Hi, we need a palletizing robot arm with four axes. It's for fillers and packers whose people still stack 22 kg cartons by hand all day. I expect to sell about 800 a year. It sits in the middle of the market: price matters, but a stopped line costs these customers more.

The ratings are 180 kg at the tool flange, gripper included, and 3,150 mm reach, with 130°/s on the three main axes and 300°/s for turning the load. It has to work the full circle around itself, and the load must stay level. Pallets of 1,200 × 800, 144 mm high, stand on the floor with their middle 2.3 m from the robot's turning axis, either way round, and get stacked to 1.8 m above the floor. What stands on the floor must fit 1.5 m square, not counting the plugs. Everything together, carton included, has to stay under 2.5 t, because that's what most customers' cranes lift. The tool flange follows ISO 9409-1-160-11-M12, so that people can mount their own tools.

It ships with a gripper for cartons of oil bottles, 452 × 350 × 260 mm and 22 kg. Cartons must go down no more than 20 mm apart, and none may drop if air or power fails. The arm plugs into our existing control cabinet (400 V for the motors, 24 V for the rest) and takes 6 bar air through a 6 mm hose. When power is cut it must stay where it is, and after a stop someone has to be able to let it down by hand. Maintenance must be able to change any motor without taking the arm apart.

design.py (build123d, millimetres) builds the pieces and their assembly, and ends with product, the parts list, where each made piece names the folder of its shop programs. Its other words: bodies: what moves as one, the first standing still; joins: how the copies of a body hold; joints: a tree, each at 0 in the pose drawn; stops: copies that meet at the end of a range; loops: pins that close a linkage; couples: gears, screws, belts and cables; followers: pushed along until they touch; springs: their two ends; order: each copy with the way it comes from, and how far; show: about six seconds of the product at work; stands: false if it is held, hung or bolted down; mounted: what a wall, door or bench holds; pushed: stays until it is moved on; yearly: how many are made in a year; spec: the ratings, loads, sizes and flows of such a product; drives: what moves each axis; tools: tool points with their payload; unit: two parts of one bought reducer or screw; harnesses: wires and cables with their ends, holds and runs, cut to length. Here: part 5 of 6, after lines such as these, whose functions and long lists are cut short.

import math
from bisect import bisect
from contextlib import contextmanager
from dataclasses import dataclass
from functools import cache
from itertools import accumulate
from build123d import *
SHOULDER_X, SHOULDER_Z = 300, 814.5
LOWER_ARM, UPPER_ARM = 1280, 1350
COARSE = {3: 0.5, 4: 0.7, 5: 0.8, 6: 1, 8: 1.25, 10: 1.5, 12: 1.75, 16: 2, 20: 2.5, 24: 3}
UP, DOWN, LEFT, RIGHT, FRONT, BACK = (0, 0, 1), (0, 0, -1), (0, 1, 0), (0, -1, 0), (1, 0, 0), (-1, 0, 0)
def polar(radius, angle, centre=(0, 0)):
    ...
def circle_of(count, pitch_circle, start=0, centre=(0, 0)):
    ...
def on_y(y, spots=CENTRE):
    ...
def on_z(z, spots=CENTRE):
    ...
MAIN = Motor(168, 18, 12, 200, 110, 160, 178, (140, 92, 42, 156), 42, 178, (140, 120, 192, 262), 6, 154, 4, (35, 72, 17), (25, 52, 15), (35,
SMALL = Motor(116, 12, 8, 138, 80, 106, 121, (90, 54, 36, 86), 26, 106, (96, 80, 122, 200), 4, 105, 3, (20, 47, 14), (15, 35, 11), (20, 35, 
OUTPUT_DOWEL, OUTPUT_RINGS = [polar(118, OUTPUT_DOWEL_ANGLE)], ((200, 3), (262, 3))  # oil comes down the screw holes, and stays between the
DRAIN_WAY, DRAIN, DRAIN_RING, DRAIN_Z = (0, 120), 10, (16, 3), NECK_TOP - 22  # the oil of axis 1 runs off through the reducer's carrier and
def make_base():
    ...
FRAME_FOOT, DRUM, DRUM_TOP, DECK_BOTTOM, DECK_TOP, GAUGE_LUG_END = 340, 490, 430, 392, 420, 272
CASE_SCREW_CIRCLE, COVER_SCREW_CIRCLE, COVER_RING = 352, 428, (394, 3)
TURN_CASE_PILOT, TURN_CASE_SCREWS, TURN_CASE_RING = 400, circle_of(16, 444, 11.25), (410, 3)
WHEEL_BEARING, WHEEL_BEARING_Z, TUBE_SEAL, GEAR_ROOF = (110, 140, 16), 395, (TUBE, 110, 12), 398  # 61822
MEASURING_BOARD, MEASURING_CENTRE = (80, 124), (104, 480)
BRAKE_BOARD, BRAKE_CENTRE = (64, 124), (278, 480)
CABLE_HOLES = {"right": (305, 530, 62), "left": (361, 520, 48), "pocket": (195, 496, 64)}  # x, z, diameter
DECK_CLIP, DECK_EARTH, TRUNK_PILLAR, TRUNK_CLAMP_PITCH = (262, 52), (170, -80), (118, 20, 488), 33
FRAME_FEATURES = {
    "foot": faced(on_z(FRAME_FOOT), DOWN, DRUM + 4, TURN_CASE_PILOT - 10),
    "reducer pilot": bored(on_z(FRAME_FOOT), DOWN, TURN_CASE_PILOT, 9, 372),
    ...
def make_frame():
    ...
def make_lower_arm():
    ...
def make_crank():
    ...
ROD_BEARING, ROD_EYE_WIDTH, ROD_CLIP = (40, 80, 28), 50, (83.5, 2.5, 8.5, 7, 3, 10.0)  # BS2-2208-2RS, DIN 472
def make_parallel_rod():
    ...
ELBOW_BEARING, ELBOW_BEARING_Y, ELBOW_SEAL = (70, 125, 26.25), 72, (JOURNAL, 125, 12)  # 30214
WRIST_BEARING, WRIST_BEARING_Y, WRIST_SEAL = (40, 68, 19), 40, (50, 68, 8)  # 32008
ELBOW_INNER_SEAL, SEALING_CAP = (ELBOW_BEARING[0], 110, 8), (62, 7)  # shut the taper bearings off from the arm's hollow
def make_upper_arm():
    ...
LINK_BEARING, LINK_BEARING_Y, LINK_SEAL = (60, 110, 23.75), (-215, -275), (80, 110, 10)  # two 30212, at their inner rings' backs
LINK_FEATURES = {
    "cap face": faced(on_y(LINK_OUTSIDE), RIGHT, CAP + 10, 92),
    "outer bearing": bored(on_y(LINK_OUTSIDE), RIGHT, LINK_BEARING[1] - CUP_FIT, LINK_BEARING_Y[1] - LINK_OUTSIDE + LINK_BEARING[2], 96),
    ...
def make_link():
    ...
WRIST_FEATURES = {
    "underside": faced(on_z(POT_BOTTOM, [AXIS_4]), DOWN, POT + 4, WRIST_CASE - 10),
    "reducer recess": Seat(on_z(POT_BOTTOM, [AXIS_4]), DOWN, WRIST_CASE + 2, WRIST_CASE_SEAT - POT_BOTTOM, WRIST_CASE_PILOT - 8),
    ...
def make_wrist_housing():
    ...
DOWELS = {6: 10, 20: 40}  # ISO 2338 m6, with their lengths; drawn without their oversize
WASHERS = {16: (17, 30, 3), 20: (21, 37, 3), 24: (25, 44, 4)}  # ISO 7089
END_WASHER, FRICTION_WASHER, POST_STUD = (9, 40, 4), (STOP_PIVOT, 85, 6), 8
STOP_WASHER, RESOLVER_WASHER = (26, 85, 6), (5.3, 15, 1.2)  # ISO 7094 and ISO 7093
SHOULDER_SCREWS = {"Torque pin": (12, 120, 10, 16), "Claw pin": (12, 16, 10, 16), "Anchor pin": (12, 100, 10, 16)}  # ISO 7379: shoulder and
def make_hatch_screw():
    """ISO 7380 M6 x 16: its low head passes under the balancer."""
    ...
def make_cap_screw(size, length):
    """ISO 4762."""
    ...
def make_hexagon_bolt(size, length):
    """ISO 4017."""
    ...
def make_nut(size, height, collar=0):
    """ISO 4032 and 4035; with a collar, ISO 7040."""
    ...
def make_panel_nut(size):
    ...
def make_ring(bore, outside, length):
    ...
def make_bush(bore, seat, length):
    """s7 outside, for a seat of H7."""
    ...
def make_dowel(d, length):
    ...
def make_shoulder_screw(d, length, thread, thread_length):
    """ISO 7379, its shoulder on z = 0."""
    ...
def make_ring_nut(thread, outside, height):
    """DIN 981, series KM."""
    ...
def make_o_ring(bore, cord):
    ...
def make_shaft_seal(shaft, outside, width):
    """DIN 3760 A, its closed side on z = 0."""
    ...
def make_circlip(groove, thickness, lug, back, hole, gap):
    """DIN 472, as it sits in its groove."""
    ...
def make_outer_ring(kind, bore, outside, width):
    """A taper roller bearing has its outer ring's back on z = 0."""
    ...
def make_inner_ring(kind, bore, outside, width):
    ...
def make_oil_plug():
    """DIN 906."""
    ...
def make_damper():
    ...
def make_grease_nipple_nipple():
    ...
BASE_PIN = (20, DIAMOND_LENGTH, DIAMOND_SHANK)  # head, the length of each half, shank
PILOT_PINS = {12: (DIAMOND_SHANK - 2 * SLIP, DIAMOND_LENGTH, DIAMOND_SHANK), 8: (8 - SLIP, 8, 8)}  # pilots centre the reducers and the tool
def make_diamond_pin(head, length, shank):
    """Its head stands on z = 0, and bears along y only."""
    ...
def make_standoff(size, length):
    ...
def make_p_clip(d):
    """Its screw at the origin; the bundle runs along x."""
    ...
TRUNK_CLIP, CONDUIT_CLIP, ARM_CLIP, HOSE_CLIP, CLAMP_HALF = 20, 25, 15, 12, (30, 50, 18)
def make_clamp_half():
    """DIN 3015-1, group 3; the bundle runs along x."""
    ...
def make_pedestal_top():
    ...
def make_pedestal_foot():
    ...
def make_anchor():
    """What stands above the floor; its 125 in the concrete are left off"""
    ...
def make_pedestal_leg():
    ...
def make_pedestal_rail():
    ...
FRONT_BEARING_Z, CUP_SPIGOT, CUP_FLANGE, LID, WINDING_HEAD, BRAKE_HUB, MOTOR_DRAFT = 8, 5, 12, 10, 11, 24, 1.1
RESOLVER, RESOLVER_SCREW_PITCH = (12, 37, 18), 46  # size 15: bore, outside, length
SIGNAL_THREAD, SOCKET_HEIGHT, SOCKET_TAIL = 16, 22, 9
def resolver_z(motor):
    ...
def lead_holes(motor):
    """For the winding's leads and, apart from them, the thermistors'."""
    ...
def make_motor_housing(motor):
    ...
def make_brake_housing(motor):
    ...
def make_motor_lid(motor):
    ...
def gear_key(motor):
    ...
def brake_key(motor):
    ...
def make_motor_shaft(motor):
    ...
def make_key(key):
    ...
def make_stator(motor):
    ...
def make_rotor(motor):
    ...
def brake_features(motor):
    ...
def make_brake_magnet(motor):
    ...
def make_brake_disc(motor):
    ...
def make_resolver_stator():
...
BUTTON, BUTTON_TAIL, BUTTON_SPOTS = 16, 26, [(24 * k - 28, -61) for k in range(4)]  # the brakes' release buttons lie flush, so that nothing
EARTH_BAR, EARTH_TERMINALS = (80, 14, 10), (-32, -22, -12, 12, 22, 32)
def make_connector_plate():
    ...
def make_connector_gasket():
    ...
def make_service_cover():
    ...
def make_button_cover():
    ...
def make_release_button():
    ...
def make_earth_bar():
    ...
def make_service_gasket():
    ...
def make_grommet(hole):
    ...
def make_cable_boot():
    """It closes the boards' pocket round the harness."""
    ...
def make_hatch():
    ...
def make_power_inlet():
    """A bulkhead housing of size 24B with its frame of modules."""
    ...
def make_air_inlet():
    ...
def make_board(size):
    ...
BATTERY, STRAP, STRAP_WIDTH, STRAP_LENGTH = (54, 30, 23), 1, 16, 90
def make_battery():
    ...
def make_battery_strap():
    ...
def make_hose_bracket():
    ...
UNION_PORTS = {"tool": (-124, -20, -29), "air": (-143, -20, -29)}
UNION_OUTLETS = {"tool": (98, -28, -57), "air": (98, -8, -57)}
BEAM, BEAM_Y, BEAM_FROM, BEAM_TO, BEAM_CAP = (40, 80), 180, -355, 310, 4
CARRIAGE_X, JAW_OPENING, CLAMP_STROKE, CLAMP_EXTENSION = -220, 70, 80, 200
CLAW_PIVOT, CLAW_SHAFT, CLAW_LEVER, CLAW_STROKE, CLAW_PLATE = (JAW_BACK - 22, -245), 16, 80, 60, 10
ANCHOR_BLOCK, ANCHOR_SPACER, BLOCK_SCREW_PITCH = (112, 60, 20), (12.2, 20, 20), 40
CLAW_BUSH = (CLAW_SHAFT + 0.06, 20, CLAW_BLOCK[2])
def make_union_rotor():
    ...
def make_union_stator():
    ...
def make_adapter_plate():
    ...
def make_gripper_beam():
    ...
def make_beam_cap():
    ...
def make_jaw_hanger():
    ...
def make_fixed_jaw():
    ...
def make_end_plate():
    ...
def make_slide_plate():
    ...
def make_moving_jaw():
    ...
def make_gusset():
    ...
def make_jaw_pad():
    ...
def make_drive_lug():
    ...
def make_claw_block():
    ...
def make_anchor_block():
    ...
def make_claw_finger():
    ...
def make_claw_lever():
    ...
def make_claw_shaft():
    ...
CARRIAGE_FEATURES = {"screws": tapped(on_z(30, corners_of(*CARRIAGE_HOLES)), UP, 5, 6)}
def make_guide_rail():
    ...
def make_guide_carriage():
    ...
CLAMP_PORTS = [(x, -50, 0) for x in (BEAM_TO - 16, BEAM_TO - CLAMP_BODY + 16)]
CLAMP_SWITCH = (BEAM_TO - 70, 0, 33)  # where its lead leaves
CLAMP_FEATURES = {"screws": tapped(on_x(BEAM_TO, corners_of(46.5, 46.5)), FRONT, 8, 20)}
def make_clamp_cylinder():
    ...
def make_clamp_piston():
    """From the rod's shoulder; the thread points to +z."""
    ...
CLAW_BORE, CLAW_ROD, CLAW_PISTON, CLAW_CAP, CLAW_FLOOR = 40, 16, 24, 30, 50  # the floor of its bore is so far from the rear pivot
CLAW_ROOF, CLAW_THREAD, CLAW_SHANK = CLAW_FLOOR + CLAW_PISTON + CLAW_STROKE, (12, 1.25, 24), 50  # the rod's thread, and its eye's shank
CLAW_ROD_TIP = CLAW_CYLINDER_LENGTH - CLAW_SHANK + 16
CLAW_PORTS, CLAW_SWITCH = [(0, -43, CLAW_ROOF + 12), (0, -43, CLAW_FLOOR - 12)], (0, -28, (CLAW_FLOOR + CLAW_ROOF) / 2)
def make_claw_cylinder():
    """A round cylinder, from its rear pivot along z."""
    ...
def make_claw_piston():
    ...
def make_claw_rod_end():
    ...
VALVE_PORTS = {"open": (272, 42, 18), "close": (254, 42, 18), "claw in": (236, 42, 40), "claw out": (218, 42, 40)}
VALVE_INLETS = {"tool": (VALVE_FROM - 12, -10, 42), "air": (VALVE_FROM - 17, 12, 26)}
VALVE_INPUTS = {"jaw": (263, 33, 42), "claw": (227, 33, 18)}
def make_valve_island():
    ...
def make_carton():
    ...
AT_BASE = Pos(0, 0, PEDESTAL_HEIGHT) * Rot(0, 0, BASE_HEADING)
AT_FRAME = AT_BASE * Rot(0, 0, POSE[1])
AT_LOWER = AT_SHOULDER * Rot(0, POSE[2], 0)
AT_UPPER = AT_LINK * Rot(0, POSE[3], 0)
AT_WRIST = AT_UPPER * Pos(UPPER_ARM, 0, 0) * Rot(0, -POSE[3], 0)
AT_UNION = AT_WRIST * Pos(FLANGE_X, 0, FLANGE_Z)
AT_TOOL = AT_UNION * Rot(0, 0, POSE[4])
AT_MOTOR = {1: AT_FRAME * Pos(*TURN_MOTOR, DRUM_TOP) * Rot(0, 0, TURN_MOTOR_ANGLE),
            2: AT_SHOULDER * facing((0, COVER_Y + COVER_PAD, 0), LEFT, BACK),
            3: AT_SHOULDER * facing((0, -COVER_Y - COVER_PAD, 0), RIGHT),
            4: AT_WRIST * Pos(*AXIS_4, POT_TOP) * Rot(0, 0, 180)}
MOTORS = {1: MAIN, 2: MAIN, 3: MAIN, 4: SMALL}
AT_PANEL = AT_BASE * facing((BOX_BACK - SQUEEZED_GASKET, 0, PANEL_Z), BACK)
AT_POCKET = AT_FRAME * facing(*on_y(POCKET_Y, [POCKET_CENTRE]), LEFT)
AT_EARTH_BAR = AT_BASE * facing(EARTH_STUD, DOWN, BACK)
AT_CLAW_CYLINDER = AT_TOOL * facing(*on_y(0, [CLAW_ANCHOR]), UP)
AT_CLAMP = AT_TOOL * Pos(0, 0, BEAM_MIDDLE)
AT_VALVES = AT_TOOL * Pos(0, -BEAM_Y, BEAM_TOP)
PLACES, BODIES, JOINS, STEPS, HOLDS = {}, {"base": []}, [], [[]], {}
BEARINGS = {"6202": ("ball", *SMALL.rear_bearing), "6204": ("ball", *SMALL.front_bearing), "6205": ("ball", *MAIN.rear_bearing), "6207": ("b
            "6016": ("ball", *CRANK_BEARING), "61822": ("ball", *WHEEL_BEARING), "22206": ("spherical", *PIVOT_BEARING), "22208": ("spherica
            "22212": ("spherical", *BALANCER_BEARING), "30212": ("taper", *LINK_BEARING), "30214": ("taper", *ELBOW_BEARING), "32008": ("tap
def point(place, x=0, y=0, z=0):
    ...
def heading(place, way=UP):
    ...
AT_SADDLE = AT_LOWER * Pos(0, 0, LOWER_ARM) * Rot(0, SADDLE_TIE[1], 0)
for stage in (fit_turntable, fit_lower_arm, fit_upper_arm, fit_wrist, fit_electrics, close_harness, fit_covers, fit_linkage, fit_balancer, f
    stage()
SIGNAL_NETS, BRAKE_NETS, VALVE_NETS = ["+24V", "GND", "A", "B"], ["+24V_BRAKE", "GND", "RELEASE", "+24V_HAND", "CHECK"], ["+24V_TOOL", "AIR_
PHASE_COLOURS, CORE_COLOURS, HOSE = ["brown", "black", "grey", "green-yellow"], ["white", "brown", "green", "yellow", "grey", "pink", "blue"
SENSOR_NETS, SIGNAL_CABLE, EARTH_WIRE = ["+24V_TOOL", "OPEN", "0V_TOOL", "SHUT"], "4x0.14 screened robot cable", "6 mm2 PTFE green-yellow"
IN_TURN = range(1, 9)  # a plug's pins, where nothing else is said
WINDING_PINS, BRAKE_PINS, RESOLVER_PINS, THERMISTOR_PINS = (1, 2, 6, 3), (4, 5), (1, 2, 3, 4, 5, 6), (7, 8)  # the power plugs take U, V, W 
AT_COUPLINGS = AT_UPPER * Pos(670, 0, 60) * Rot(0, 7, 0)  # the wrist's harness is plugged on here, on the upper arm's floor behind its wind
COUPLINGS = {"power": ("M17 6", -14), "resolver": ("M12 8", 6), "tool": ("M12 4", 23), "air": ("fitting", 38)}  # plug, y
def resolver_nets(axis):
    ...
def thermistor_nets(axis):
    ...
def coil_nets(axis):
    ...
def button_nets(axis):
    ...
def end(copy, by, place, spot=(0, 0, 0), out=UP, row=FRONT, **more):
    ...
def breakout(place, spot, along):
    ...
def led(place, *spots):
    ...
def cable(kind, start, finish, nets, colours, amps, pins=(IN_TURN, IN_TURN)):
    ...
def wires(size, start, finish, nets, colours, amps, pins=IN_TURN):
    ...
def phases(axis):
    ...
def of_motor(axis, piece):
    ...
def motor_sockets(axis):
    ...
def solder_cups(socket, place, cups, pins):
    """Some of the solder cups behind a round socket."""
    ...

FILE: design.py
def motor_leads(axis):
    """The leads of the winding with its stack's earth, of its thermistors, of brake and resolver, soldered to the sockets inside the brake housing."""
    motor, at, places = MOTORS[axis], AT_MOTOR[axis], motor_sockets(axis)
    top, lengths = resolver_z(motor), (165, 105, 70, 165) if motor is MAIN else (135, 72, 50, 135)
    power, signal = (of_motor(axis, "power socket"), places[0], circle_of(6, motor.power_thread / 2, 60)), (f"Signal socket-{axis}", places[1], circle_of(8, SIGNAL_THREAD / 2, 157.5))
    stator, heads = of_motor(axis, "stator"), on_z(motor.stator[3] + WINDING_HEAD, lead_holes(motor))
    leads = [("winding", stator, heads[0], power, WINDING_PINS, [*phases(axis), "PE"], f"{4 if motor is MAIN else 0.75} mm2 PTFE", PHASE_COLOURS, motor.amps),
             ("brake", of_motor(axis, "brake magnet"), (*polar(motor.brake[4] / 2, 150), top), power, BRAKE_PINS, coil_nets(axis), "AWG22 silicone", ["red", "blue"], 0.9),
             ("resolver", f"Resolver stator-{axis}", (15, 0, top + RESOLVER[2]), signal, RESOLVER_PINS, resolver_nets(axis), "AWG28 PTFE", CORE_COLOURS, 0.05),
             ("thermistors", stator, heads[1], signal, THERMISTOR_PINS, thermistor_nets(axis), "AWG26 PTFE", CORE_COLOURS[-2:], 0.001)]
    return [{"name": f"Motor {axis} {name}", "after": f"Signal socket-{axis}",
             "ends": {"unit": end(unit, "lead", at, spot, row=(*polar(1, 130 if spot[0] > 0 else 50), 0)), "socket": solder_cups(*socket, pins)},
             "runs": [["unit", length, *led(at, *((*spot[:2], z) for z in (motor.length, motor.cup[2], top - 15, top))) * (unit == stator), "socket"]],
             "wires": wires(size, "unit", "socket", nets, colours, amps, pins)}
            for (name, unit, spot, socket, pins, nets, size, colours, amps), length in zip(leads, lengths)]


def inlet_terminals(k):
    return end("Power inlet-1", "screw", AT_PANEL * Pos(*POWER_INLET, PANEL_SHEET), (18 * k - 45, 0, -14), DOWN, LEFT, pitch=6)


def earth_terminals(spots):
    _, width, height = EARTH_BAR
    return end("Earth bar-1", "screw", AT_EARTH_BAR, (sum(spots) / len(spots), width / 2, height / 2), LEFT, pins={str(k): point(AT_EARTH_BAR, x, width / 2, height / 2) for k, x in enumerate(spots, 1)})


def couplings(out, other):
    return {f"{name} coupling": end("Upper arm-1", plug, AT_COUPLINGS, (0, y, 0), out, LEFT, mates=f"{other}.{name} coupling") for name, (plug, y) in COUPLINGS.items()}


def motor_plugs(axis):
    power, signal = motor_sockets(axis)
    angled = {1: {"exit": heading(AT_FRAME, DOWN)}, 4: {"exit": heading(AT_WRIST, on_y(0, [polar(1, 240)])[0])}}.get(axis, {})
    return {f"power {axis}": end(of_motor(axis, "power socket"), f"M{MOTORS[axis].plug} 6", power, (0, 0, SOCKET_HEIGHT), **angled),
            f"resolver {axis}": end(f"Signal socket-{axis}", "M12 8", signal, (0, 0, SOCKET_HEIGHT), **angled)}


def brake_and_resolver(axis, brake_ends, resolver_ends, first_pins):
    return [cable("2x0.5 robot cable", *brake_ends, coil_nets(axis), CORE_COLOURS, 0.9, (first_pins, BRAKE_PINS)),
            cable("8x0.14 screened robot cable", *resolver_ends, resolver_nets(axis) + thermistor_nets(axis), CORE_COLOURS, 0.05)]


def main_harness():
    """Its power runs as single cores in a braid, which bear 650 degrees of twist a metre, and its thin cables 450: axis 1 asks 400 of the 450 mm in its tube.
    It is clamped so that it lies untwisted with axis 1 at zero. Behind the connector plate it has slack to draw the plate 80 off."""
    inlet = {name: AT_PANEL * Pos(u, v, PANEL_SHEET) for name, (u, v, _) in ROUND_INLETS.items()}
    ends = {**{name: inlet_terminals(k) for k, name in enumerate(("drive 1", "drive 2", "drive 3", "drive 4", "brakes"), 1)},
            "earth": earth_terminals(EARTH_TERMINALS[:-1]),
            "frame earth": end("Earth screw-1", "ring M6", AT_FRAME, (*DECK_EARTH, DRUM_TOP), FRONT, UP, after="Earth screw-1"),
            "signal": end("Signal inlet-1", "solder", inlet["signal"], (0, 0, -SOCKET_TAIL), DOWN, pitch=3),
            "valves": end("Tool inlet-1", "solder", inlet["tool"], (0, 0, -SOCKET_TAIL), DOWN, pitch=3),
            "air": end("Air inlet-1", "fitting", inlet["air"], (0, 0, -16), DOWN),
            **{f"{name} {k}": {"board": f"{board} board-1", "ref": f"J{k}", "keyed": "numbered"} for name, board in (("measure", "Measuring"), ("release", "Brake")) for k in range(1, 6)},
            **motor_plugs(1), **motor_plugs(2), **motor_plugs(3), **couplings(BACK, "Wrist")}
    cables = [cable(SIGNAL_CABLE, "signal", "measure 5", SIGNAL_NETS, CORE_COLOURS, 0.2), cable(SIGNAL_CABLE, "valves", "tool coupling", VALVE_NETS, CORE_COLOURS, 0.2), {**HOSE, "from": "air", "to": "air coupling"}]
    cores = [["PE", "earth.5", "frame earth.1", EARTH_WIRE],
             *([net, f"brakes.{k}", f"release 5.{k}", f"0.75 mm2 PTFE {colour}", amps] for k, (net, colour, amps) in enumerate(zip(BRAKE_NETS, ("red", "blue", "white", "orange", "violet"), (3.3, 3.3, 0.01, 0.9, 0.01)), 1))]
    for axis, motor in MOTORS.items():
        power, resolver = (f"{plug} {axis if motor is MAIN else 'coupling'}" for plug in ("power", "resolver"))
        size = f"{4 if motor is MAIN else 1} mm2 PTFE"
        cores += [*wires(size, f"drive {axis}", power, phases(axis), PHASE_COLOURS, motor.amps, WINDING_PINS), ["PE", f"earth.{axis}", f"{power}.{WINDING_PINS[-1]}", f"{size} green-yellow"]]
        cables += brake_and_resolver(axis, (f"release {axis}", power), (f"measure {axis}", resolver), IN_TURN)
    holds = {**{name: HOLDS[name] for name in ("base", "trunk", "pocket", "arm", "lower arm 1", "lower arm 2", "upper arm 1")},
             "elbow": {"tie": "Cable saddle-1", "after": "Tie rod-1", **breakout(AT_SADDLE, (0, SADDLE_TIE[0], (SADDLE + ARM_CLIP) / 2), FRONT)},
             "deck": breakout(AT_FRAME, (175, 22, 506), FRONT), "motor 1": breakout(AT_FRAME, (-24, 208, 540), UP),
             **{f"motor {axis}": breakout(AT_FRAME, (SHOULDER_X, side * 590, 570), UP) for axis, side in ((2, 1), (3, -1))}}
    runs = [*({"via": [name, length, "base"], "cover": "ties"} for name, length in (("drive 1", 285), ("drive 2", 275), ("drive 3", 270), ("drive 4", 265), ("brakes", 260))),
            *([name, length, "base"] for name, length in (("signal", 270), ("valves", 280), ("air", 295), ("earth", 125))),
            {"via": ["base", 1160, *led(AT_BASE, (-400, 10, 62), (-260, 10, 30), (-110, 110, 25), (0, 70, 50), (0, 0, 200), (-12, 0, 400)), "trunk"], "cover": "braid"},
            {"via": ["trunk", 58, "deck"], "cover": "braid"}, ["deck", 150, "frame earth"],
            {"via": ["deck", 470, *led(AT_FRAME, (230, 120, 480), (100, 185, 455)), "motor 1"], "cover": "braid"},
            {"via": ["deck", 715, *led(AT_FRAME, (330, 210, 470), (361, 317, 520), (330, 490, 480)), "motor 2"], "cover": "orange sleeve"},
            {"via": ["deck", 790, *led(AT_FRAME, (296, -110, 490), (305, -317, 530), (300, -490, 470)), "motor 3"], "cover": "orange sleeve"},
            *({"via": [f"motor {axis}", length, f"power {axis}"], "cover": "sleeve"} for axis, length in ((1, 120), (2, 91), (3, 91))),
            *([f"motor {axis}", length, f"resolver {axis}"] for axis, length in ((1, 135), (2, 120), (3, 120))),
            {"via": ["deck", 290, *led(AT_FRAME, (230, 130, 510)), "pocket"], "cover": "braid"},
            *(["pocket", length, f"{name} {k}"] for name, lengths in (("measure", (120, 115, 115, 125, 136)), ("release", (120, 115, 115, 120, 130))) for k, length in enumerate(lengths, 1)),
            ["deck", 110, "arm"],
            {"via": ["arm", 850, *led(AT_FRAME, (345, 70, 590), (300, 70, 800)), "lower arm 1"], "cover": "braid"},
            {"via": ["lower arm 1", 375, "lower arm 2"], "cover": "braid"},
            {"via": ["lower arm 2", 560, *led(AT_LOWER, (15, 45, 1070), (-55, 20, 1235)), "elbow"], "cover": "braid"},
            {"via": ["elbow", 565, "upper arm 1"], "cover": "braid"},
            *(["upper arm 1", length, f"{name} coupling"] for name, length in zip(COUPLINGS, (165, 175, 175, 215)))]
    return {"name": "Manipulator", "after": "@connector plate", "ends": ends, "holds": holds, "runs": runs, "cables": cables, "wires": cores}


def wrist_harness():
    ends = {**couplings(FRONT, "Manipulator"), **motor_plugs(4),
            "union plug": end("Union stator-1", "M12 4", AT_UNION, UNION_PORTS["tool"], RIGHT, after="Torque pin-1"),
            "union air": end("Union stator-1", "fitting", AT_UNION, UNION_PORTS["air"], RIGHT, after="Torque pin-1")}
    cables = [cable("4x1 screened robot cable", "power coupling", "power 4", [*phases(4), "PE"], PHASE_COLOURS, SMALL.amps, (WINDING_PINS, WINDING_PINS)),
              *brake_and_resolver(4, ("power coupling", "power 4"), ("resolver coupling", "resolver 4"), BRAKE_PINS),
              cable(SIGNAL_CABLE, "tool coupling", "union plug", VALVE_NETS, CORE_COLOURS, 0.2), {**HOSE, "from": "air coupling", "to": "union air"}]
    holds = {**{name: HOLDS[name] for name in ("upper arm 2", "wrist", "bracket left", "bracket right")}, "union": breakout(AT_WRIST, (160, -140, -235), (-0.7, 0.5, -0.5))}
    runs = [*([f"{name} coupling", length, "upper arm 2"] for name, length in zip(COUPLINGS, (275, 285, 285, 330))),
            {"via": ["upper arm 2", 530, *led(AT_UPPER, (1276, 0, 0)), "wrist"], "cover": "braid"},
            ["wrist", 255, "power 4"], ["wrist", 235, "resolver 4"],
            {"via": ["wrist", 460, *led(AT_WRIST, (260, 90, -50), (350, 76, 50)), "bracket left"], "cover": "braid"},
            {"via": ["bracket left", 380, *led(AT_WRIST, (490, 30, 190), (510, -30, 120)), "bracket right"], "cover": "conduit 18"},
            {"via": ["bracket right", 450, *led(AT_WRIST, (350, -120, -60), (260, -156, -170)), "union"], "cover": "conduit 18"},
            ["union", 105, "union plug"], ["union", 150, "union air"]]
    return {"name": "Wrist", "after": "@connector plate", "ends": ends, "holds": holds, "runs": runs, "cables": cables}


def button_harness():
    buttons = {f"button {axis}": end(f"Release button-{axis}", "spade 2.8", place, (0, 0, -BUTTON_TAIL), DOWN, LEFT, pitch=7) for axis, place in zip(MOTORS, PLACES["Release button"])}
    return {"name": "Release buttons", "after": "Brake board-1", "ends": {**buttons, "board": {"board": "Brake board-1", "ref": "J6"}},
            "holds": {"fan": breakout(AT_POCKET, (75, -64, -16), FRONT)},
            "runs": [*([name, length, "fan"] for name, length in zip(buttons, (125, 95, 70, 44))), {"via": ["fan", 110, "board"], "cover": "sleeve"}],
            "wires": [wire for axis in MOTORS for wire in wires("AWG24", f"button {axis}", "board", button_nets(axis), ("orange", "white"), 0.9, (2 * axis - 1, 2 * axis))]}


def line(name, start, finish, way, kind):
    return {"name": name, "ends": {"a": start, "b": finish}, "runs": [["a", *way, "b"]], "cables": [{**kind, "from": "a", "to": "b"}]}


def valve_port(name):
    return end("Valve island-1", "fitting", AT_VALVES, VALVE_PORTS[name], LEFT)


def valve_input(name):
    return end("Valve island-1", "M8 4", AT_VALVES, VALVE_INPUTS[name], LEFT, keyed="numbered")


HARNESSES = [
    main_harness(), wrist_harness(), button_harness(),
    {"name": "Earth lead", "after": "@connector plate", "ends": {"inlet": inlet_terminals(0), "bar": earth_terminals(EARTH_TERMINALS[-1:])}, "runs": [["inlet", 190, "bar"]], "wires": [["PE", "inlet.1", "bar.1", EARTH_WIRE]]},
    *(leads for axis in MOTORS for leads in motor_leads(axis)),
    {"name": "Battery lead", "after": "Brake board-1",
     "ends": {"pack": end("Battery-1", "lead", PLACES["Battery"][0], (0, -BATTERY[1] / 2, 16), RIGHT), "board": {"board": "Measuring board-1", "ref": "J6"}},
     "runs": [["pack", 70, "board"]], "wires": [["VBAT", "pack.1", "board.1", "AWG26 red", 0.01], ["GND", "pack.2", "board.2", "AWG26 black", 0.01]]},
    line("Valve cable", end("Union rotor-1", "lead", AT_TOOL, UNION_OUTLETS["tool"], FRONT, LEFT), end("Valve island-1", "M12 4", AT_VALVES, VALVE_INLETS["tool"], BACK, LEFT),
         [230, *led(AT_TOOL, (146, -70, -54), (112, -150, -48))], cable("4x0.25 cable", "a", "b", VALVE_NETS, CORE_COLOURS, 0.1)),
    {"after": "Union rotor-1"} | line("Supply hose", end("Union rotor-1", "fitting", AT_TOOL, UNION_OUTLETS["air"], FRONT, LEFT), end("Valve island-1", "fitting", AT_VALVES, VALVE_INLETS["air"], BACK, LEFT),
         [240, *led(AT_TOOL, (166, -56, -60), (144, -136, -60))], HOSE),
    *(line(f"Jaw hose, {name}", valve_port(name), end("Clamp cylinder-1", "fitting", AT_CLAMP, port, RIGHT), [length], HOSE) for name, port, length in zip(("open", "close"), CLAMP_PORTS, (120, 175))),
    line("Jaw sensor lead", end("Clamp cylinder-1", "lead", AT_CLAMP, CLAMP_SWITCH, FRONT, LEFT), valve_input("jaw"), [150], cable("4x0.14 robot cable", "a", "b", SENSOR_NETS, CORE_COLOURS, 0.02)),
    {"name": "Claw hoses", "after": "Valve island-1", "holds": {"beam": HOLDS["beam"], "jaw": HOLDS["jaw"], "valves": breakout(AT_TOOL, (130, -110, -100), BACK)},
     "ends": {**{f"valve {k}": valve_port(name) for k, name in enumerate(("claw in", "claw out"))}, "input": valve_input("claw"),
              **{f"cylinder {k}": end("Claw cylinder-1", "fitting", AT_CLAW_CYLINDER, port, RIGHT) for k, port in enumerate(CLAW_PORTS)},
              "sensor": end("Claw cylinder-1", "lead", AT_CLAW_CYLINDER, CLAW_SWITCH, RIGHT)},
     "runs": [["valve 0", 145, "valves"], ["valve 1", 130, "valves"], ["input", 120, "valves"], {"via": ["valves", 350, *led(AT_TOOL, (-100, -140, -100)), "beam"], "cover": "spiral"},
              {"via": ["beam", 420, *led(AT_TOOL, (-310, -135, -66), (-385, -110, -170)), "jaw"], "cover": "spiral"},
              *(["jaw", length, name] for name, length in (("cylinder 0", 130), ("sensor", 190), ("cylinder 1", 240)))],
     "cables": [*({**HOSE, "from": f"valve {k}", "to": f"cylinder {k}"} for k in range(2)), cable("4x0.14 robot cable", "sensor", "input", SENSOR_NETS, CORE_COLOURS, 0.02)]}]

if __name__ == "__main__":
    assembly = Compound(children=[
        PLACES["Frame"][0] * make_frame(),  # Frame-1
        PLACES["Turn reducer case"][0] * make_turn_reducer_case(),  # Turn reducer case-1
        PLACES["Turn reducer carrier"][0] * make_turn_reducer_carrier(),  # Turn reducer carrier-1
        PLACES["Turn reducer input"][0] * make_turn_reducer_input(),  # Turn reducer input-1
        PLACES["Centre wheel"][0] * make_centre_wheel(),  # Centre wheel-1
        PLACES["Base"][0] * make_base(),  # Base-1
        PLACES["Stop lever"][0] * make_stop_lever(),  # Stop lever-1
        PLACES["Friction washer"][0] * make_ring(*FRICTION_WASHER),  # Friction washer-1
        PLACES["Stop washer"][0] * make_ring(*STOP_WASHER),  # Stop washer-1
        PLACES["Stop lever screw"][0] * make_hexagon_bolt(24, 40),  # Stop lever screw-1
        PLACES["Earth screw"][0] * make_cap_screw(6, 12),  # Earth screw-1
        PLACES["Cable tube"][0] * make_cable_tube(),  # Cable tube-1
        PLACES["Stop pin"][0] * make_stop_pin(),  # Stop pin-1
        *[place * make_oil_plug() for place in PLACES["Oil plug"]],  # Oil plug
        *[place * make_motor_housing(MAIN) for place in PLACES["Main motor housing"]],  # Main motor housing
        *[place * make_stator(MAIN) for place in PLACES["Main stator"]],  # Main stator
        *[place * make_motor_shaft(MAIN) for place in PLACES["Main motor shaft"]],  # Main motor shaft
        *[place * make_rotor(MAIN) for place in PLACES["Main rotor"]],  # Main rotor
        *[place * make_ring(*MOTOR_SHIM) for place in PLACES["Motor shim"]],  # Motor shim
        *[place * make_brake_housing(MAIN) for place in PLACES["Main brake housing"]],  # Main brake housing
        *[place * make_brake_magnet(MAIN) for place in PLACES["Main brake magnet"]],  # Main brake magnet
        *[place * make_brake_disc(MAIN) for place in PLACES["Main brake disc"]],  # Main brake disc
        *[place * make_resolver_stator() for place in PLACES["Resolver stator"]],  # Resolver stator
        *[place * make_resolver_rotor() for place in PLACES["Resolver rotor"]],  # Resolver rotor
        *[place * make_socket(MAIN.power_thread, MAIN.plug) for place in PLACES["Main power socket"]],  # Main power socket
        *[place * make_socket(SIGNAL_THREAD, 12) for place in PLACES["Signal socket"]],  # Signal socket
        *[place * make_motor_lid(MAIN) for place in PLACES["Main motor lid"]],  # Main motor lid
        *[place * make_key(gear_key(MAIN)) for place in PLACES["Main key"]],  # Main key
        *[place * make_key(brake_key(MAIN)) for place in PLACES["Main brake key"]],  # Main brake key
        *[place * make_ring(*RESOLVER_WASHER) for place in PLACES["Resolver washer"]],  # Resolver washer
        PLACES["Pinion"][0] * make_pinion(),  # Pinion-1
        PLACES["End washer"][0] * make_ring(*END_WASHER),  # End washer-1
        *[place * make_damper() for place in PLACES["Damper"]],  # Damper
        PLACES["Crank"][0] * make_crank(),  # Crank-1
        PLACES["Parallel rod"][0] * make_parallel_rod(),  # Parallel rod-1
        *[place * make_rod_pin() for place in PLACES["Rod pin"]],  # Rod pin
        *[place * make_pin_sleeve() for place in PLACES["Pin sleeve"]],  # Pin sleeve

        *[place * make_guide_ring(ROD_RING) for place in PLACES["Rod guide ring"]],  # Rod guide ring
        PLACES["Lower arm"][0] * make_lower_arm(),  # Lower arm-1
        *[place * make_hatch() for place in PLACES["Hatch"]],  # Hatch
        *[place * make_shoulder_reducer_case() for place in PLACES["Shoulder reducer case"]],  # Shoulder reducer case
        *[place * make_shoulder_reducer_carrier() for place in PLACES["Shoulder reducer carrier"]],  # Shoulder reducer carrier
        *[place * make_gearbox_cover() for place in PLACES["Gearbox cover"]],  # Gearbox cover
        *[place * make_input_gear(MAIN) for place in PLACES["Shoulder input gear"]],  # Shoulder input gear
        PLACES["Upper arm"][0] * make_upper_arm(),  # Upper arm-1
        PLACES["Elbow journal left"][0] * make_elbow_journal("left"),  # Elbow journal left-1
        PLACES["Elbow journal right"][0] * make_elbow_journal("right"),  # Elbow journal right-1
        PLACES["Wrist housing"][0] * make_wrist_housing(),  # Wrist housing-1
        PLACES["Wrist reducer case"][0] * make_wrist_reducer_case(),  # Wrist reducer case-1
        PLACES["Wrist reducer carrier"][0] * make_wrist_reducer_carrier(),  # Wrist reducer carrier-1
        PLACES["Tool flange"][0] * make_tool_flange(),  # Tool flange-1
        PLACES["Wrist motor housing"][0] * make_motor_housing(SMALL),  # Wrist motor housing-1
        PLACES["Wrist stator"][0] * make_stator(SMALL),  # Wrist stator-1
        PLACES["Wrist motor shaft"][0] * make_motor_shaft(SMALL),  # Wrist motor shaft-1
        PLACES["Wrist rotor"][0] * make_rotor(SMALL),  # Wrist rotor-1
        PLACES["Wrist brake housing"][0] * make_brake_housing(SMALL),  # Wrist brake housing-1
        PLACES["Wrist brake magnet"][0] * make_brake_magnet(SMALL),  # Wrist brake magnet-1
        PLACES["Wrist brake disc"][0] * make_brake_disc(SMALL),  # Wrist brake disc-1
        PLACES["Wrist power socket"][0] * make_socket(SMALL.power_thread, SMALL.plug),  # Wrist power socket-1
        PLACES["Wrist motor lid"][0] * make_motor_lid(SMALL),  # Wrist motor lid-1
        PLACES["Wrist key"][0] * make_key(gear_key(SMALL)),  # Wrist key-1
        PLACES["Wrist brake key"][0] * make_key(brake_key(SMALL)),  # Wrist brake key-1
        PLACES["Wrist input gear"][0] * make_input_gear(SMALL),  # Wrist input gear-1
        PLACES["Hose bracket"][0] * make_hose_bracket(),  # Hose bracket-1
        *[place * make_wrist_journal() for place in PLACES["Wrist journal"]],  # Wrist journal
        *[place * make_ring(*WRIST_SHIM) for place in PLACES["Wrist shim"]],  # Wrist shim
        *[place * make_pivot_pin() for place in PLACES["Pivot pin"]],  # Pivot pin
        *[place * make_thrust_washer() for place in PLACES["Thrust washer"]],  # Thrust washer
        PLACES["Upper rod tube"][0] * make_rod_tube(UPPER_ARM),  # Upper rod tube-1
        *[place * make_rod_eye() for place in PLACES["Rod eye"]],  # Rod eye
        PLACES["Link"][0] * make_link(),  # Link-1
        PLACES["Lower rod tube"][0] * make_rod_tube(LOWER_ARM),  # Lower rod tube-1
        *[place * make_sealing_cap() for place in PLACES["Sealing cap"]],  # Sealing cap
        PLACES["Balancer barrel"][0] * make_balancer_barrel(),  # Balancer barrel-1
        PLACES["Balancer head"][0] * make_balancer_head(),  # Balancer head-1
        PLACES["Head guide ring"][0] * make_guide_ring(HEAD_RING),  # Head guide ring-1
        *[place * make_jack_plug() for place in PLACES["Jack plug"]],  # Jack plug
        PLACES["Balancer rod"][0] * make_balancer_rod(),  # Balancer rod-1
        PLACES["Balancer piston"][0] * make_balancer_piston(),  # Balancer piston-1
        *[place * make_nut(20, 18, 6) for place in PLACES["Lock nut M20"]],  # Lock nut M20
        PLACES["Inner spring"][0] * make_balancer_spring("inner"),  # Inner spring-1
        PLACES["Spring guide"][0] * make_spring_guide(),  # Spring guide-1
        PLACES["Outer spring"][0] * make_balancer_spring("outer"),  # Outer spring-1
        PLACES["Balancer end"][0] * make_balancer_end(),  # Balancer end-1
        PLACES["Guide bush"][0] * make_bush(*GUIDE_BUSH),  # Guide bush-1
        PLACES["Balancer eye"][0] * make_balancer_eye(),  # Balancer eye-1
        PLACES["Tie rod"][0] * make_tie_rod(),  # Tie rod-1
        PLACES["Cable saddle"][0] * make_cable_saddle(),  # Cable saddle-1
        *[place * make_elbow_cap() for place in PLACES["Elbow cap"]],  # Elbow cap
        PLACES["Grommet 48"][0] * make_grommet(CABLE_HOLES["left"][2]),  # Grommet 48-1
        PLACES["Grommet 62"][0] * make_grommet(CABLE_HOLES["right"][2]),  # Grommet 62-1
        PLACES["Cable boot"][0] * make_cable_boot(),  # Cable boot-1
        PLACES["Battery"][0] * make_battery(),  # Battery-1
        PLACES["Battery strap"][0] * make_battery_strap(),  # Battery strap-1
        *[place * make_standoff(4, BOARD_POST) for place in PLACES["Board post"]],  # Board post
        PLACES["Measuring board"][0] * make_board(MEASURING_BOARD),  # Measuring board-1
        PLACES["Brake board"][0] * make_board(BRAKE_BOARD),  # Brake board-1
        PLACES["Connector gasket"][0] * make_connector_gasket(),  # Connector gasket-1
        PLACES["Connector plate"][0] * make_connector_plate(),  # Connector plate-1
        PLACES["Power inlet"][0] * make_power_inlet(),  # Power inlet-1
        PLACES["Signal inlet"][0] * make_socket(ROUND_INLETS["signal"][2], 23),  # Signal inlet-1
        PLACES["Tool inlet"][0] * make_socket(ROUND_INLETS["tool"][2], 12),  # Tool inlet-1
        PLACES["Air inlet"][0] * make_air_inlet(),  # Air inlet-1
        *[place * make_service_gasket() for place in PLACES["Service gasket"]],  # Service gasket
        PLACES["Service cover"][0] * make_service_cover(),  # Service cover-1
        PLACES["Button cover"][0] * make_button_cover(),  # Button cover-1
        *[place * make_release_button() for place in PLACES["Release button"]],  # Release button
        PLACES["Earth bar"][0] * make_earth_bar(),  # Earth bar-1
        *[place * make_tube_liner() for place in PLACES["Tube liner"]],  # Tube liner
        *[place * make_clamp_half() for place in PLACES["Clamp half"]],  # Clamp half
        *[place * make_grease_nipple_nipple() for place in PLACES["Grease nipple"]],  # Grease nipple
        PLACES["Pedestal top"][0] * make_pedestal_top(),  # Pedestal top-1
        *[place * make_pedestal_leg() for place in PLACES["Pedestal leg"]],  # Pedestal leg
        *[place * make_pedestal_foot() for place in PLACES["Pedestal foot"]],  # Pedestal foot
        *[place * make_pedestal_rail() for place in PLACES["Pedestal rail"]],  # Pedestal rail
        *[place * make_hexagon_bolt(24, 100) for place in PLACES["Base bolt"]],  # Base bolt
        *[place * make_anchor() for place in PLACES["Anchor"]],  # Anchor
        *[place * make_nut(16, 14.8) for place in PLACES["Anchor nut"]],  # Anchor nut
        PLACES["Union rotor"][0] * make_union_rotor(),  # Union rotor-1
        PLACES["Union stator"][0] * make_union_stator(),  # Union stator-1
        PLACES["Torque pin"][0] * make_shoulder_screw(*SHOULDER_SCREWS["Torque pin"]),  # Torque pin-1
        PLACES["Adapter plate"][0] * make_adapter_plate(),  # Adapter plate-1
        PLACES["End plate"][0] * make_end_plate(),  # End plate-1
        *[place * make_gripper_beam() for place in PLACES["Gripper beam"]],  # Gripper beam
        *[place * make_beam_cap() for place in PLACES["Beam cap"]],  # Beam cap
        *[place * make_jaw_hanger() for place in PLACES["Jaw hanger"]],  # Jaw hanger
        *[place * make_nut(8, 6.8, 2.4) for place in PLACES["Lock nut M8"]],  # Lock nut M8
        *[place * make_guide_rail() for place in PLACES["Guide rail"]],  # Guide rail
        *[place * make_guide_carriage() for place in PLACES["Guide carriage"]],  # Guide carriage
        PLACES["Clamp cylinder"][0] * make_clamp_cylinder(),  # Clamp cylinder-1
        PLACES["Clamp piston"][0] * make_clamp_piston(),  # Clamp piston-1
        PLACES["Drive lug"][0] * make_drive_lug(),  # Drive lug-1
        PLACES["Rod nut"][0] * make_nut(16, 8),  # Rod nut-1
        PLACES["Slide plate"][0] * make_slide_plate(),  # Slide plate-1
        *[place * make_gusset() for place in PLACES["Gusset"]],  # Gusset
        PLACES["Moving jaw"][0] * make_moving_jaw(),  # Moving jaw-1
        *[place * make_jaw_pad() for place in PLACES["Jaw pad"]],  # Jaw pad
        PLACES["Claw shaft"][0] * make_claw_shaft(),  # Claw shaft-1
        PLACES["Claw lever"][0] * make_claw_lever(),  # Claw lever-1
        *[place * make_claw_finger() for place in PLACES["Claw finger"]],  # Claw finger
        *[place * make_claw_block() for place in PLACES["Claw block"]],  # Claw block
        *[place * make_bush(*CLAW_BUSH) for place in PLACES["Claw bush"]],  # Claw bush
        PLACES["Fixed jaw"][0] * make_fixed_jaw(),  # Fixed jaw-1
        *[place * make_anchor_block() for place in PLACES["Anchor block"]],  # Anchor block
        PLACES["Claw cylinder"][0] * make_claw_cylinder(),  # Claw cylinder-1
        PLACES["Claw piston"][0] * make_claw_piston(),  # Claw piston-1
        PLACES["Claw rod nut"][0] * make_nut(CLAW_THREAD[0], 6),  # Claw rod nut-1
        PLACES["Claw rod end"][0] * make_claw_rod_end(),  # Claw rod end-1
        *[place * make_ring(*ANCHOR_SPACER) for place in PLACES["Anchor spacer"]],  # Anchor spacer
        PLACES["Lock nut M10"][0] * make_nut(10, 8.4, 3),  # Lock nut M10-1
        PLACES["Anchor pin"][0] * make_shoulder_screw(*SHOULDER_SCREWS["Anchor pin"]),  # Anchor pin-1
        PLACES["Claw pin"][0] * make_shoulder_screw(*SHOULDER_SCREWS["Claw pin"]),  # Claw pin-1
        PLACES["Valve island"][0] * make_valve_island(),  # Valve island-1
        PLACES["Carton"][0] * make_carton(),  # Carton-1
        *[place * make_outer_ring(*BEARINGS["6016"]) for place in PLACES["Bearing 6016 outer ring"]],  # Bearing 6016 outer ring
        *[place * make_inner_ring(*BEARINGS["6016"]) for place in PLACES["Bearing 6016 inner ring"]],  # Bearing 6016 inner ring
        PLACES["Bearing 6202 outer ring"][0] * make_outer_ring(*BEARINGS["6202"]),  # Bearing 6202 outer ring-1
        PLACES["Bearing 6202 inner ring"][0] * make_inner_ring(*BEARINGS["6202"]),  # Bearing 6202 inner ring-1
        PLACES["Bearing 6204 outer ring"][0] * make_outer_ring(*BEARINGS["6204"]),  # Bearing 6204 outer ring-1
        PLACES["Bearing 6204 inner ring"][0] * make_inner_ring(*BEARINGS["6204"]),  # Bearing 6204 inner ring-1
        *[place * make_outer_ring(*BEARINGS["6205"]) for place in PLACES["Bearing 6205 outer ring"]],  # Bearing 6205 outer ring
        *[place * make_inner_ring(*BEARINGS["6205"]) for place in PLACES["Bearing 6205 inner ring"]],  # Bearing 6205 inner ring
        *[place * make_outer_ring(*BEARINGS["6207"]) for place in PLACES["Bearing 6207 outer ring"]],  # Bearing 6207 outer ring
        *[place * make_inner_ring(*BEARINGS["6207"]) for place in PLACES["Bearing 6207 inner ring"]],  # Bearing 6207 inner ring
        *[place * make_outer_ring(*BEARINGS["22206"]) for place in PLACES["Bearing 22206 outer ring"]],  # Bearing 22206 outer ring
        *[place * make_inner_ring(*BEARINGS["22206"]) for place in PLACES["Bearing 22206 inner ring"]],  # Bearing 22206 inner ring
        *[place * make_outer_ring(*BEARINGS["22208"]) for place in PLACES["Bearing 22208 outer ring"]],  # Bearing 22208 outer ring
        *[place * make_inner_ring(*BEARINGS["22208"]) for place in PLACES["Bearing 22208 inner ring"]],  # Bearing 22208 inner ring
        PLACES["Bearing 22212 outer ring"][0] * make_outer_ring(*BEARINGS["22212"]),  # Bearing 22212 outer ring-1
        PLACES["Bearing 22212 inner ring"][0] * make_inner_ring(*BEARINGS["22212"]),  # Bearing 22212 inner ring-1
        *[place * make_outer_ring(*BEARINGS["30212"]) for place in PLACES["Bearing 30212 outer ring"]],  # Bearing 30212 outer ring
        *[place * make_inner_ring(*BEARINGS["30212"]) for place in PLACES["Bearing 30212 inner ring"]],  # Bearing 30212 inner ring
        *[place * make_outer_ring(*BEARINGS["30214"]) for place in PLACES["Bearing 30214 outer ring"]],  # Bearing 30214 outer ring
        *[place * make_inner_ring(*BEARINGS["30214"]) for place in PLACES["Bearing 30214 inner ring"]],  # Bearing 30214 inner ring
        *[place * make_outer_ring(*BEARINGS["32008"]) for place in PLACES["Bearing 32008 outer ring"]],  # Bearing 32008 outer ring
        *[place * make_inner_ring(*BEARINGS["32008"]) for place in PLACES["Bearing 32008 inner ring"]],  # Bearing 32008 inner ring
        PLACES["Bearing 61822 outer ring"][0] * make_outer_ring(*BEARINGS["61822"]),  # Bearing 61822 outer ring-1
        PLACES["Bearing 61822 inner ring"][0] * make_inner_ring(*BEARINGS["61822"]),  # Bearing 61822 inner ring-1
        PLACES["Shaft seal 20"][0] * make_shaft_seal(*SMALL.seal),  # Shaft seal 20-1
        *[place * make_shaft_seal(*MAIN.seal) for place in PLACES["Shaft seal 35"]],  # Shaft seal 35
        *[place * make_shaft_seal(*WRIST_SEAL) for place in PLACES["Shaft seal 50"]],  # Shaft seal 50
        *[place * make_shaft_seal(*ELBOW_INNER_SEAL) for place in PLACES["Shaft seal 70"]],  # Shaft seal 70
        PLACES["Shaft seal 80"][0] * make_shaft_seal(*LINK_SEAL),  # Shaft seal 80-1
        PLACES["Shaft seal 90"][0] * make_shaft_seal(*TUBE_SEAL),  # Shaft seal 90-1
        *[place * make_shaft_seal(*ELBOW_SEAL) for place in PLACES["Shaft seal 100"]],  # Shaft seal 100
        PLACES["O-ring 16"][0] * make_o_ring(*DRAIN_RING),  # O-ring 16-1
        PLACES["O-ring 85"][0] * make_o_ring(*TUBE_RING),  # O-ring 85-1
        PLACES["O-ring 88"][0] * make_o_ring(*SMALL.o_ring),  # O-ring 88-1
        *[place * make_o_ring(*MAIN.o_ring) for place in PLACES["O-ring 120"]],  # O-ring 120
        PLACES["O-ring 131"][0] * make_o_ring(*WRIST_CASE_RING),  # O-ring 131-1
        *[place * make_o_ring(*OUTPUT_RINGS[0]) for place in PLACES["O-ring 200"]],  # O-ring 200
        *[place * make_o_ring(*OUTPUT_RINGS[1]) for place in PLACES["O-ring 262"]],  # O-ring 262
        *[place * make_o_ring(*CASE_RING) for place in PLACES["O-ring 317"]],  # O-ring 317
        *[place * make_o_ring(*COVER_RING) for place in PLACES["O-ring 394"]],  # O-ring 394
        PLACES["O-ring 410"][0] * make_o_ring(*TURN_CASE_RING),  # O-ring 410-1
        *[place * make_circlip(*PIVOT_CLIP) for place in PLACES["Circlip 62"]],  # Circlip 62
        *[place * make_circlip(*ROD_CLIP) for place in PLACES["Circlip 80"]],  # Circlip 80
        *[place * make_ring_nut(*PIVOT_NUT) for place in PLACES["Ring nut KM6"]],  # Ring nut KM6
        *[place * make_ring_nut(*END_NUT) for place in PLACES["Ring nut KM12"]],  # Ring nut KM12
        *[place * make_ring_nut(*FORK_NUT) for place in PLACES["Ring nut KM20"]],  # Ring nut KM20
        *[place * make_dowel(6, DOWELS[6]) for place in PLACES["Dowel 6"]],  # Dowel 6
        PLACES["Dowel 20"][0] * make_dowel(20, DOWELS[20]),  # Dowel 20-1
        PLACES["Diamond pin"][0] * make_diamond_pin(*BASE_PIN),  # Diamond pin-1
        *[place * make_diamond_pin(*PILOT_PINS[12]) for place in PLACES["Diamond pin 12"]],  # Diamond pin 12
        PLACES["Diamond pin 8"][0] * make_diamond_pin(*PILOT_PINS[8]),  # Diamond pin 8-1
        *[place * make_p_clip(12) for place in PLACES["P-clip 12"]],  # P-clip 12
        *[place * make_p_clip(15) for place in PLACES["P-clip 15"]],  # P-clip 15
        *[place * make_p_clip(25) for place in PLACES["P-clip 25"]],  # P-clip 25
        PLACES["P-clip 20"][0] * make_p_clip(20),  # P-clip 20-1
        *[place * make_nut(6, 5.2, 1.8) for place in PLACES["Clip nut"]],  # Clip nut
        PLACES["Clip post 30"][0] * make_standoff(6, 30),  # Clip post 30-1
        *[place * make_standoff(6, 60) for place in PLACES["Clip post 60"]],  # Clip post 60
        *[place * make_panel_nut(16) for place in PLACES["Panel nut M16"]],  # Panel nut M16
        PLACES["Panel nut M20"][0] * make_panel_nut(20),  # Panel nut M20-1
        *[place * make_ring(*WASHERS[16]) for place in PLACES["Washer M16"]],  # Washer M16
        *[place * make_ring(*WASHERS[20]) for place in PLACES["Washer M20"]],  # Washer M20
        *[place * make_ring(*WASHERS[24]) for place in PLACES["Washer M24"]],  # Washer M24
        *[place * make_cap_screw(3, 8) for place in PLACES["Screw M3x8"]],  # Screw M3x8
        *[place * make_cap_screw(3, 16) for place in PLACES["Screw M3x16"]],  # Screw M3x16
        *[place * make_cap_screw(4, 8) for place in PLACES["Screw M4x8"]],  # Screw M4x8
        *[place * make_cap_screw(4, 16) for place in PLACES["Screw M4x16"]],  # Screw M4x16
        *[place * make_cap_screw(4, 20) for place in PLACES["Screw M4x20"]],  # Screw M4x20
        *[place * make_cap_screw(4, 40) for place in PLACES["Screw M4x40"]],  # Screw M4x40
        *[place * make_cap_screw(5, 12) for place in PLACES["Screw M5x12"]],  # Screw M5x12
        *[place * make_cap_screw(5, 20) for place in PLACES["Screw M5x20"]],  # Screw M5x20
        PLACES["Screw M5x45"][0] * make_cap_screw(5, 45),  # Screw M5x45-1
        *[place * make_cap_screw(5, 50) for place in PLACES["Screw M5x50"]],  # Screw M5x50
        *[place * make_cap_screw(6, 8) for place in PLACES["Screw M6x8"]],  # Screw M6x8
        *[place * make_cap_screw(6, 10) for place in PLACES["Screw M6x10"]],  # Screw M6x10
        *[place * make_cap_screw(6, 12) for place in PLACES["Screw M6x12"]],  # Screw M6x12
        *[place * make_cap_screw(6, 16) for place in PLACES["Screw M6x16"]],  # Screw M6x16
        *[place * make_hatch_screw() for place in PLACES["Hatch screw"]],  # Hatch screw
        *[place * make_cap_screw(6, 20) for place in PLACES["Screw M6x20"]],  # Screw M6x20
        *[place * make_cap_screw(6, 25) for place in PLACES["Screw M6x25"]],  # Screw M6x25
        *[place * make_cap_screw(6, 40) for place in PLACES["Screw M6x40"]],  # Screw M6x40
        *[place * make_cap_screw(6, 45) for place in PLACES["Screw M6x45"]],  # Screw M6x45
        *[place * make_cap_screw(6, 50) for place in PLACES["Screw M6x50"]],  # Screw M6x50
        *[place * make_cap_screw(8, 20) for place in PLACES["Screw M8x20"]],  # Screw M8x20
        *[place * make_cap_screw(8, 25) for place in PLACES["Screw M8x25"]],  # Screw M8x25
        *[place * make_cap_screw(8, 30) for place in PLACES["Screw M8x30"]],  # Screw M8x30
        *[place * make_cap_screw(8, 35) for place in PLACES["Screw M8x35"]],  # Screw M8x35
        *[place * make_cap_screw(8, 65) for place in PLACES["Screw M8x65"]],  # Screw M8x65
        *[place * make_cap_screw(10, 25) for place in PLACES["Screw M10x25"]],  # Screw M10x25
        PLACES["Screw M10x30"][0] * make_cap_screw(10, 30),  # Screw M10x30-1
        *[place * make_cap_screw(12, 30) for place in PLACES["Screw M12x30"]],  # Screw M12x30
        *[place * make_cap_screw(12, 35) for place in PLACES["Screw M12x35"]],  # Screw M12x35
        *[place * make_cap_screw(12, 45) for place in PLACES["Screw M12x45"]],  # Screw M12x45
        *[place * make_cap_screw(12, 80) for place in PLACES["Screw M12x80"]],  # Screw M12x80
        *[place * make_cap_screw(12, 100) for place in PLACES["Screw M12x100"]],  # Screw M12x100
        *[place * make_cap_screw(16, 65) for place in PLACES["Screw M16x65"]],  # Screw M16x65
        *[place * make_cap_screw(16, 110) for place in PLACES["Screw M16x110"]],  # Screw M16x110
    ])

# ---------------------------------------------------------------- the product
ORANGE, PALE, STEEL, BLACK_STEEL, ZINC_STEEL, ALUMINIUM = "#d4502a paint", "#c9cac6 paint", "steel", "blackened steel", "zinc steel", "aluminium"
IRON, CAST_STEEL, S235, S355, C45, CRMO, DC01 = "ductile iron", "cast steel", "mild steel S235", "structural steel S355", "steel C45", "alloy steel 42CrMo4", "steel DC01"
CAST_ALLOY, PLATE_ALLOY, PROFILE_ALLOY = "aluminium A356", "aluminium 6061-T6", "aluminium 6063-T6"
MADE = {
    (IRON, ORANGE): ["Base", "Frame", "Lower arm", "Crank", "Parallel rod", "Upper arm", "Link", "Wrist housing", "Gearbox cover"],
    (CAST_STEEL, ORANGE): ["Rod eye", "Balancer eye", "Balancer head"],
    (CAST_ALLOY, ORANGE): ["Main motor housing", "Wrist motor housing", "Main brake housing", "Wrist brake housing"],
    (PLATE_ALLOY, ORANGE): ["Main motor lid", "Wrist motor lid", "Elbow cap"],
    (S355, ORANGE): ["Lower rod tube", "Upper rod tube", "Balancer barrel", "Balancer end"],
    (S235, ORANGE): ["Hatch", "Connector plate"],
    (S235, PALE): ["Pedestal top", "Pedestal leg", "Pedestal rail", "Pedestal foot"],
    (DC01, ORANGE): ["Service cover", "Button cover"],
    (DC01, ZINC_STEEL): ["Battery strap"],
    (S355, ZINC_STEEL): ["Hose bracket"],
    (S235, ZINC_STEEL): ["Claw shaft", "Claw finger", "Claw lever"],
    (S355, BLACK_STEEL): ["Cable tube", "Stop lever", "Stop pin", "Spring guide"],
    (IRON, STEEL): ["Balancer piston"],
    (C45, STEEL): ["Main motor shaft", "Wrist motor shaft"],
    (C45, BLACK_STEEL): ["Tool flange", "Pin sleeve"],
    (C45, "chrome"): ["Balancer rod"],
    (CRMO, BLACK_STEEL): ["Elbow journal left", "Elbow journal right", "Pivot pin", "Tie rod"],
    (CRMO, ORANGE): ["Rod pin", "Wrist journal"],
    (CRMO, STEEL): ["Pinion", "Centre wheel"],
    ("spring steel", BLACK_STEEL): ["Outer spring", "Inner spring"],
    (PLATE_ALLOY, ALUMINIUM): ["Adapter plate", "Fixed jaw", "Jaw hanger", "Moving jaw", "End plate", "Slide plate", "Gusset", "Drive lug", "Claw block", "Anchor block"],
    (PROFILE_ALLOY, ALUMINIUM): ["Gripper beam"],
    ("acetal (POM)", "black plastic"): ["Cable saddle", "Thrust washer", "Rod guide ring", "Head guide ring"],
    ("rubber NBR", "black rubber"): ["Jaw pad", "Connector gasket", "Service gasket"],
    ("FR4", "green plastic"): ["Measuring board", "Brake board"]}
PAINTED_SCREWS = ("M3x16", "M4x16", "M4x20", "M6x25", "M6x40", "M8x20", "M8x25", "M12x35", "M12x80")  # the arm is sprayed once it is built
TURN_RATIO, SHOULDER_RATIO, WRIST_RATIO = 45, 190, 80
TURN_REDUCER = f"hollow cycloidal reducer with main bearings, 4900 N m, ratio {TURN_RATIO}"
SHOULDER_REDUCER = f"cycloidal reducer with main bearings, 4400 N m, ratio {SHOULDER_RATIO}"
WRIST_REDUCER = f"cycloidal reducer with main bearings, 600 N m, ratio {WRIST_RATIO}"
MOTOR_KITS = {"Main": f"frameless servo motor 140 x 114, 400 V, 26 N m, {MAIN.amps} A, 4200 rpm, with PTC triplet 130 C, DIN 44082",  # 1.3 N m/A: 324 V of back EMF at 130 degrees a second
              "Wrist": f"frameless servo motor 90 x 50, 400 V, 6 N m, {SMALL.amps} A, 4200 rpm, with PTC triplet 130 C, DIN 44082"}  # 1.2 N m/A: 290 V at 300 degrees a second
BRAKES = {"Main": "spring-applied brake 24 V 22 W, 32 N m", "Wrist": "spring-applied brake 24 V 12 W, 7 N m"}
RESOLVER_KIT, ROTARY_UNION = "frameless resolver, size 15", "rotary union for ISO 9409-1-160, one air way and four slip rings"
GUIDE = "profile rail and carriage 20, long, 240 long, 21.2 kN"
CLAMP_CYLINDER = f"air cylinder ISO 15552, bore 50, stroke {CLAMP_STROKE}, rod extended by {CLAMP_EXTENSION}, air cushions, with two-point piston sensor"
CLAW_CYLINDER = f"round air cylinder, bore {CLAW_BORE}, stroke {CLAW_STROKE}, adjustable air cushions for 2 J, with two-point piston sensor"


def thread(d, z0, z1, male=True, pitch=None):
    return [{"male": male, "d": d, "pitch": pitch or COARSE[d], "from": [0, 0, z0], "to": [0, 0, z1]}]


def threads_of(*drillings):
    return [{"male": False, "d": holes.d, "pitch": holes.pitch, "from": point(seat), "to": point(seat, z=-holes.depth)} for holes in drillings for seat in holes.seats()]


def bought(name, grams, finish=STEEL, material="steel", threads=None, **more):
    return {"bought": name, "grams": grams, "finish": finish, "material": material, **({"threads": threads} if threads else {}), **more}


def bearing_name(kind, number):
    return {"ball": f"ball bearing {number}-2RS", "spherical": f"sealed spherical roller bearing BS2-{number[1:]}-2RS", "taper": f"taper roller bearing {number}, greased"}[kind]


def ring_grams(bore, outside, width, density):
    return round(math.pi / 4 * (outside ** 2 - bore ** 2) * width * density / 1000)


PIECES = {name: {"folder": name.lower().replace(" ", "_"), "material": material, "finish": finish} for (material, finish), names in MADE.items() for name in names}
for name, threads in {
        "Frame": threads_of(*(FRAME_FEATURES[hole] for hole in ("rod pivot thread", "balancer pivot thread"))),
        "Link": threads_of(LINK_FEATURES["rear pivot thread"], LINK_FEATURES["front pivot thread"]),
        "Wrist housing": threads_of(WRIST_FEATURES["rod pivot thread"]),
        "Balancer eye": threads_of(BALANCER_EYE_FEATURES["rod thread"]),
        "Pivot pin": thread(*PIVOT_SHANK), "Balancer rod": thread(*PISTON_ROD_THREADS[0]),
        "Balancer barrel": thread(BARREL_THREAD[0], BARREL_BOTTOM, SPRING_SEAT, False, BARREL_THREAD[1]),
        "Balancer end": thread(BARREL_THREAD[0], BARREL_BOTTOM + 4, SPRING_SEAT, True, BARREL_THREAD[1])}.items():
    PIECES[name]["threads"] = threads
PIECES |= {
    "Turn reducer case": bought(TURN_REDUCER, 53000, ORANGE),
    "Turn reducer carrier": bought(TURN_REDUCER, 102000, ORANGE, threads=threads_of(TURN_CARRIER_FEATURES["screws"])),
    "Turn reducer input": bought(TURN_REDUCER, 5000, threads=threads_of(TURN_INPUT_FEATURES["screws"])),
    "Shoulder reducer case": bought(SHOULDER_REDUCER, 15000, ORANGE),
    "Shoulder reducer carrier": bought(SHOULDER_REDUCER, 51000),
    "Shoulder input gear": bought(SHOULDER_REDUCER, 500),
    "Wrist reducer case": bought(WRIST_REDUCER, 2500, ORANGE),
    "Wrist reducer carrier": bought(WRIST_REDUCER, 5600, threads=threads_of(WRIST_CARRIER_FEATURES["screws"], WRIST_CARRIER_FEATURES["drain plug"])),
    "Wrist input gear": bought(WRIST_REDUCER, 240),
    "Main stator": bought(MOTOR_KITS["Main"], 7900, "copper"),
    "Main rotor": bought(MOTOR_KITS["Main"], 4450),
    "Wrist stator": bought(MOTOR_KITS["Wrist"], 1750, "copper"),
    "Wrist rotor": bought(MOTOR_KITS["Wrist"], 620),
    "Main brake magnet": bought(BRAKES["Main"], 1650, BLACK_STEEL, threads=threads_of(brake_features(MAIN)["resolver screws"])),
    "Main brake disc": bought(BRAKES["Main"], 200),
    "Wrist brake magnet": bought(BRAKES["Wrist"], 470, BLACK_STEEL, threads=threads_of(brake_features(SMALL)["resolver screws"])),
    "Wrist brake disc": bought(BRAKES["Wrist"], 80),
    "Resolver stator": bought(RESOLVER_KIT, 70),
    "Resolver rotor": bought(RESOLVER_KIT, 30),
    "Main power socket": bought("M23 power socket, 5 poles and earth, earthed shell, 630 V 28 A", 60, "nickel", "brass", thread(MAIN.power_thread, 0, -SOCKET_TAIL, pitch=1.5)),
    "Wrist power socket": bought("M17 power socket, 5 poles and earth, earthed shell, 630 V 14 A", 35, "nickel", "brass", thread(SMALL.power_thread, 0, -SOCKET_TAIL, pitch=1.5)),
    "Signal socket": bought("M12 panel socket, 8 poles", 20, "nickel", "brass", thread(SIGNAL_THREAD, 0, -SOCKET_TAIL, pitch=1.5)),
    "Power inlet": bought("heavy-duty modular bulkhead connector 24B, 500 V, 10 poles of 70 A, 8 small poles and earth", 420, "grey paint", "aluminium"),
    "Signal inlet": bought("M23 signal socket, 12 poles", 60, "nickel", "brass", thread(20, 0, -SOCKET_TAIL, pitch=1.5)),
    "Tool inlet": bought("M12 panel socket, 4 poles", 20, "nickel", "brass", thread(16, 0, -SOCKET_TAIL, pitch=1.5)),
    "Air inlet": bought("push-in bulkhead union for 6 mm hose", 40, "nickel", "brass", thread(16, 0, -16, pitch=1.5)),
    "Battery": bought("lithium battery pack 3.6 V 7.2 Ah, with lead", 60, "black plastic", "plastic"),
    "Union rotor": bought(ROTARY_UNION, 4800, ALUMINIUM, "aluminium"),
    "Union stator": bought(ROTARY_UNION, 1400, "black paint", "aluminium"),
    "Guide rail": bought(GUIDE, 530),
    "Guide carriage": bought(GUIDE, 390, threads=threads_of(CARRIAGE_FEATURES["screws"])),
    "Clamp cylinder": bought(CLAMP_CYLINDER, 1150, ALUMINIUM, "aluminium", threads_of(CLAMP_FEATURES["screws"])),
    "Clamp piston": bought(CLAMP_CYLINDER, 1050, "chrome", threads=thread(16, 0, 32, pitch=1.5)),
    "Claw cylinder": bought(CLAW_CYLINDER, 520, ALUMINIUM, "aluminium"),

    "Claw piston": bought(CLAW_CYLINDER, 330, "chrome", threads=thread(CLAW_THREAD[0], CLAW_ROD_TIP - CLAW_THREAD[2], CLAW_ROD_TIP, pitch=CLAW_THREAD[1])),
    "Claw rod end": bought("piston rod eye M12x1.25, bore 12", 125, ZINC_STEEL, threads=thread(CLAW_THREAD[0], -CLAW_SHANK, 22 - CLAW_SHANK, False, CLAW_THREAD[1])),
    "Beam cap": bought("end cap for profile {} x {}".format(*BEAM), 18, "black plastic", "PA6"),
    "Valve island": bought("IO-Link valve island 24 V, two bistable 5/2 valves 1 W on pilot check plates, pressure switch, two sensor inputs", 780, "black plastic", "aluminium"),
    "Guide bush": bought("bronze plain bush 30 x 38 x 40", 140, "bronze", "bronze"),
    "Claw bush": bought("sintered bronze bush 16 x 20 x 20", 15, "bronze", "sintered bronze"),
    "Anchor spacer": bought("spacer sleeve {} x {} x {}".format(*ANCHOR_SPACER), ring_grams(*ANCHOR_SPACER, 7.85), ZINC_STEEL),
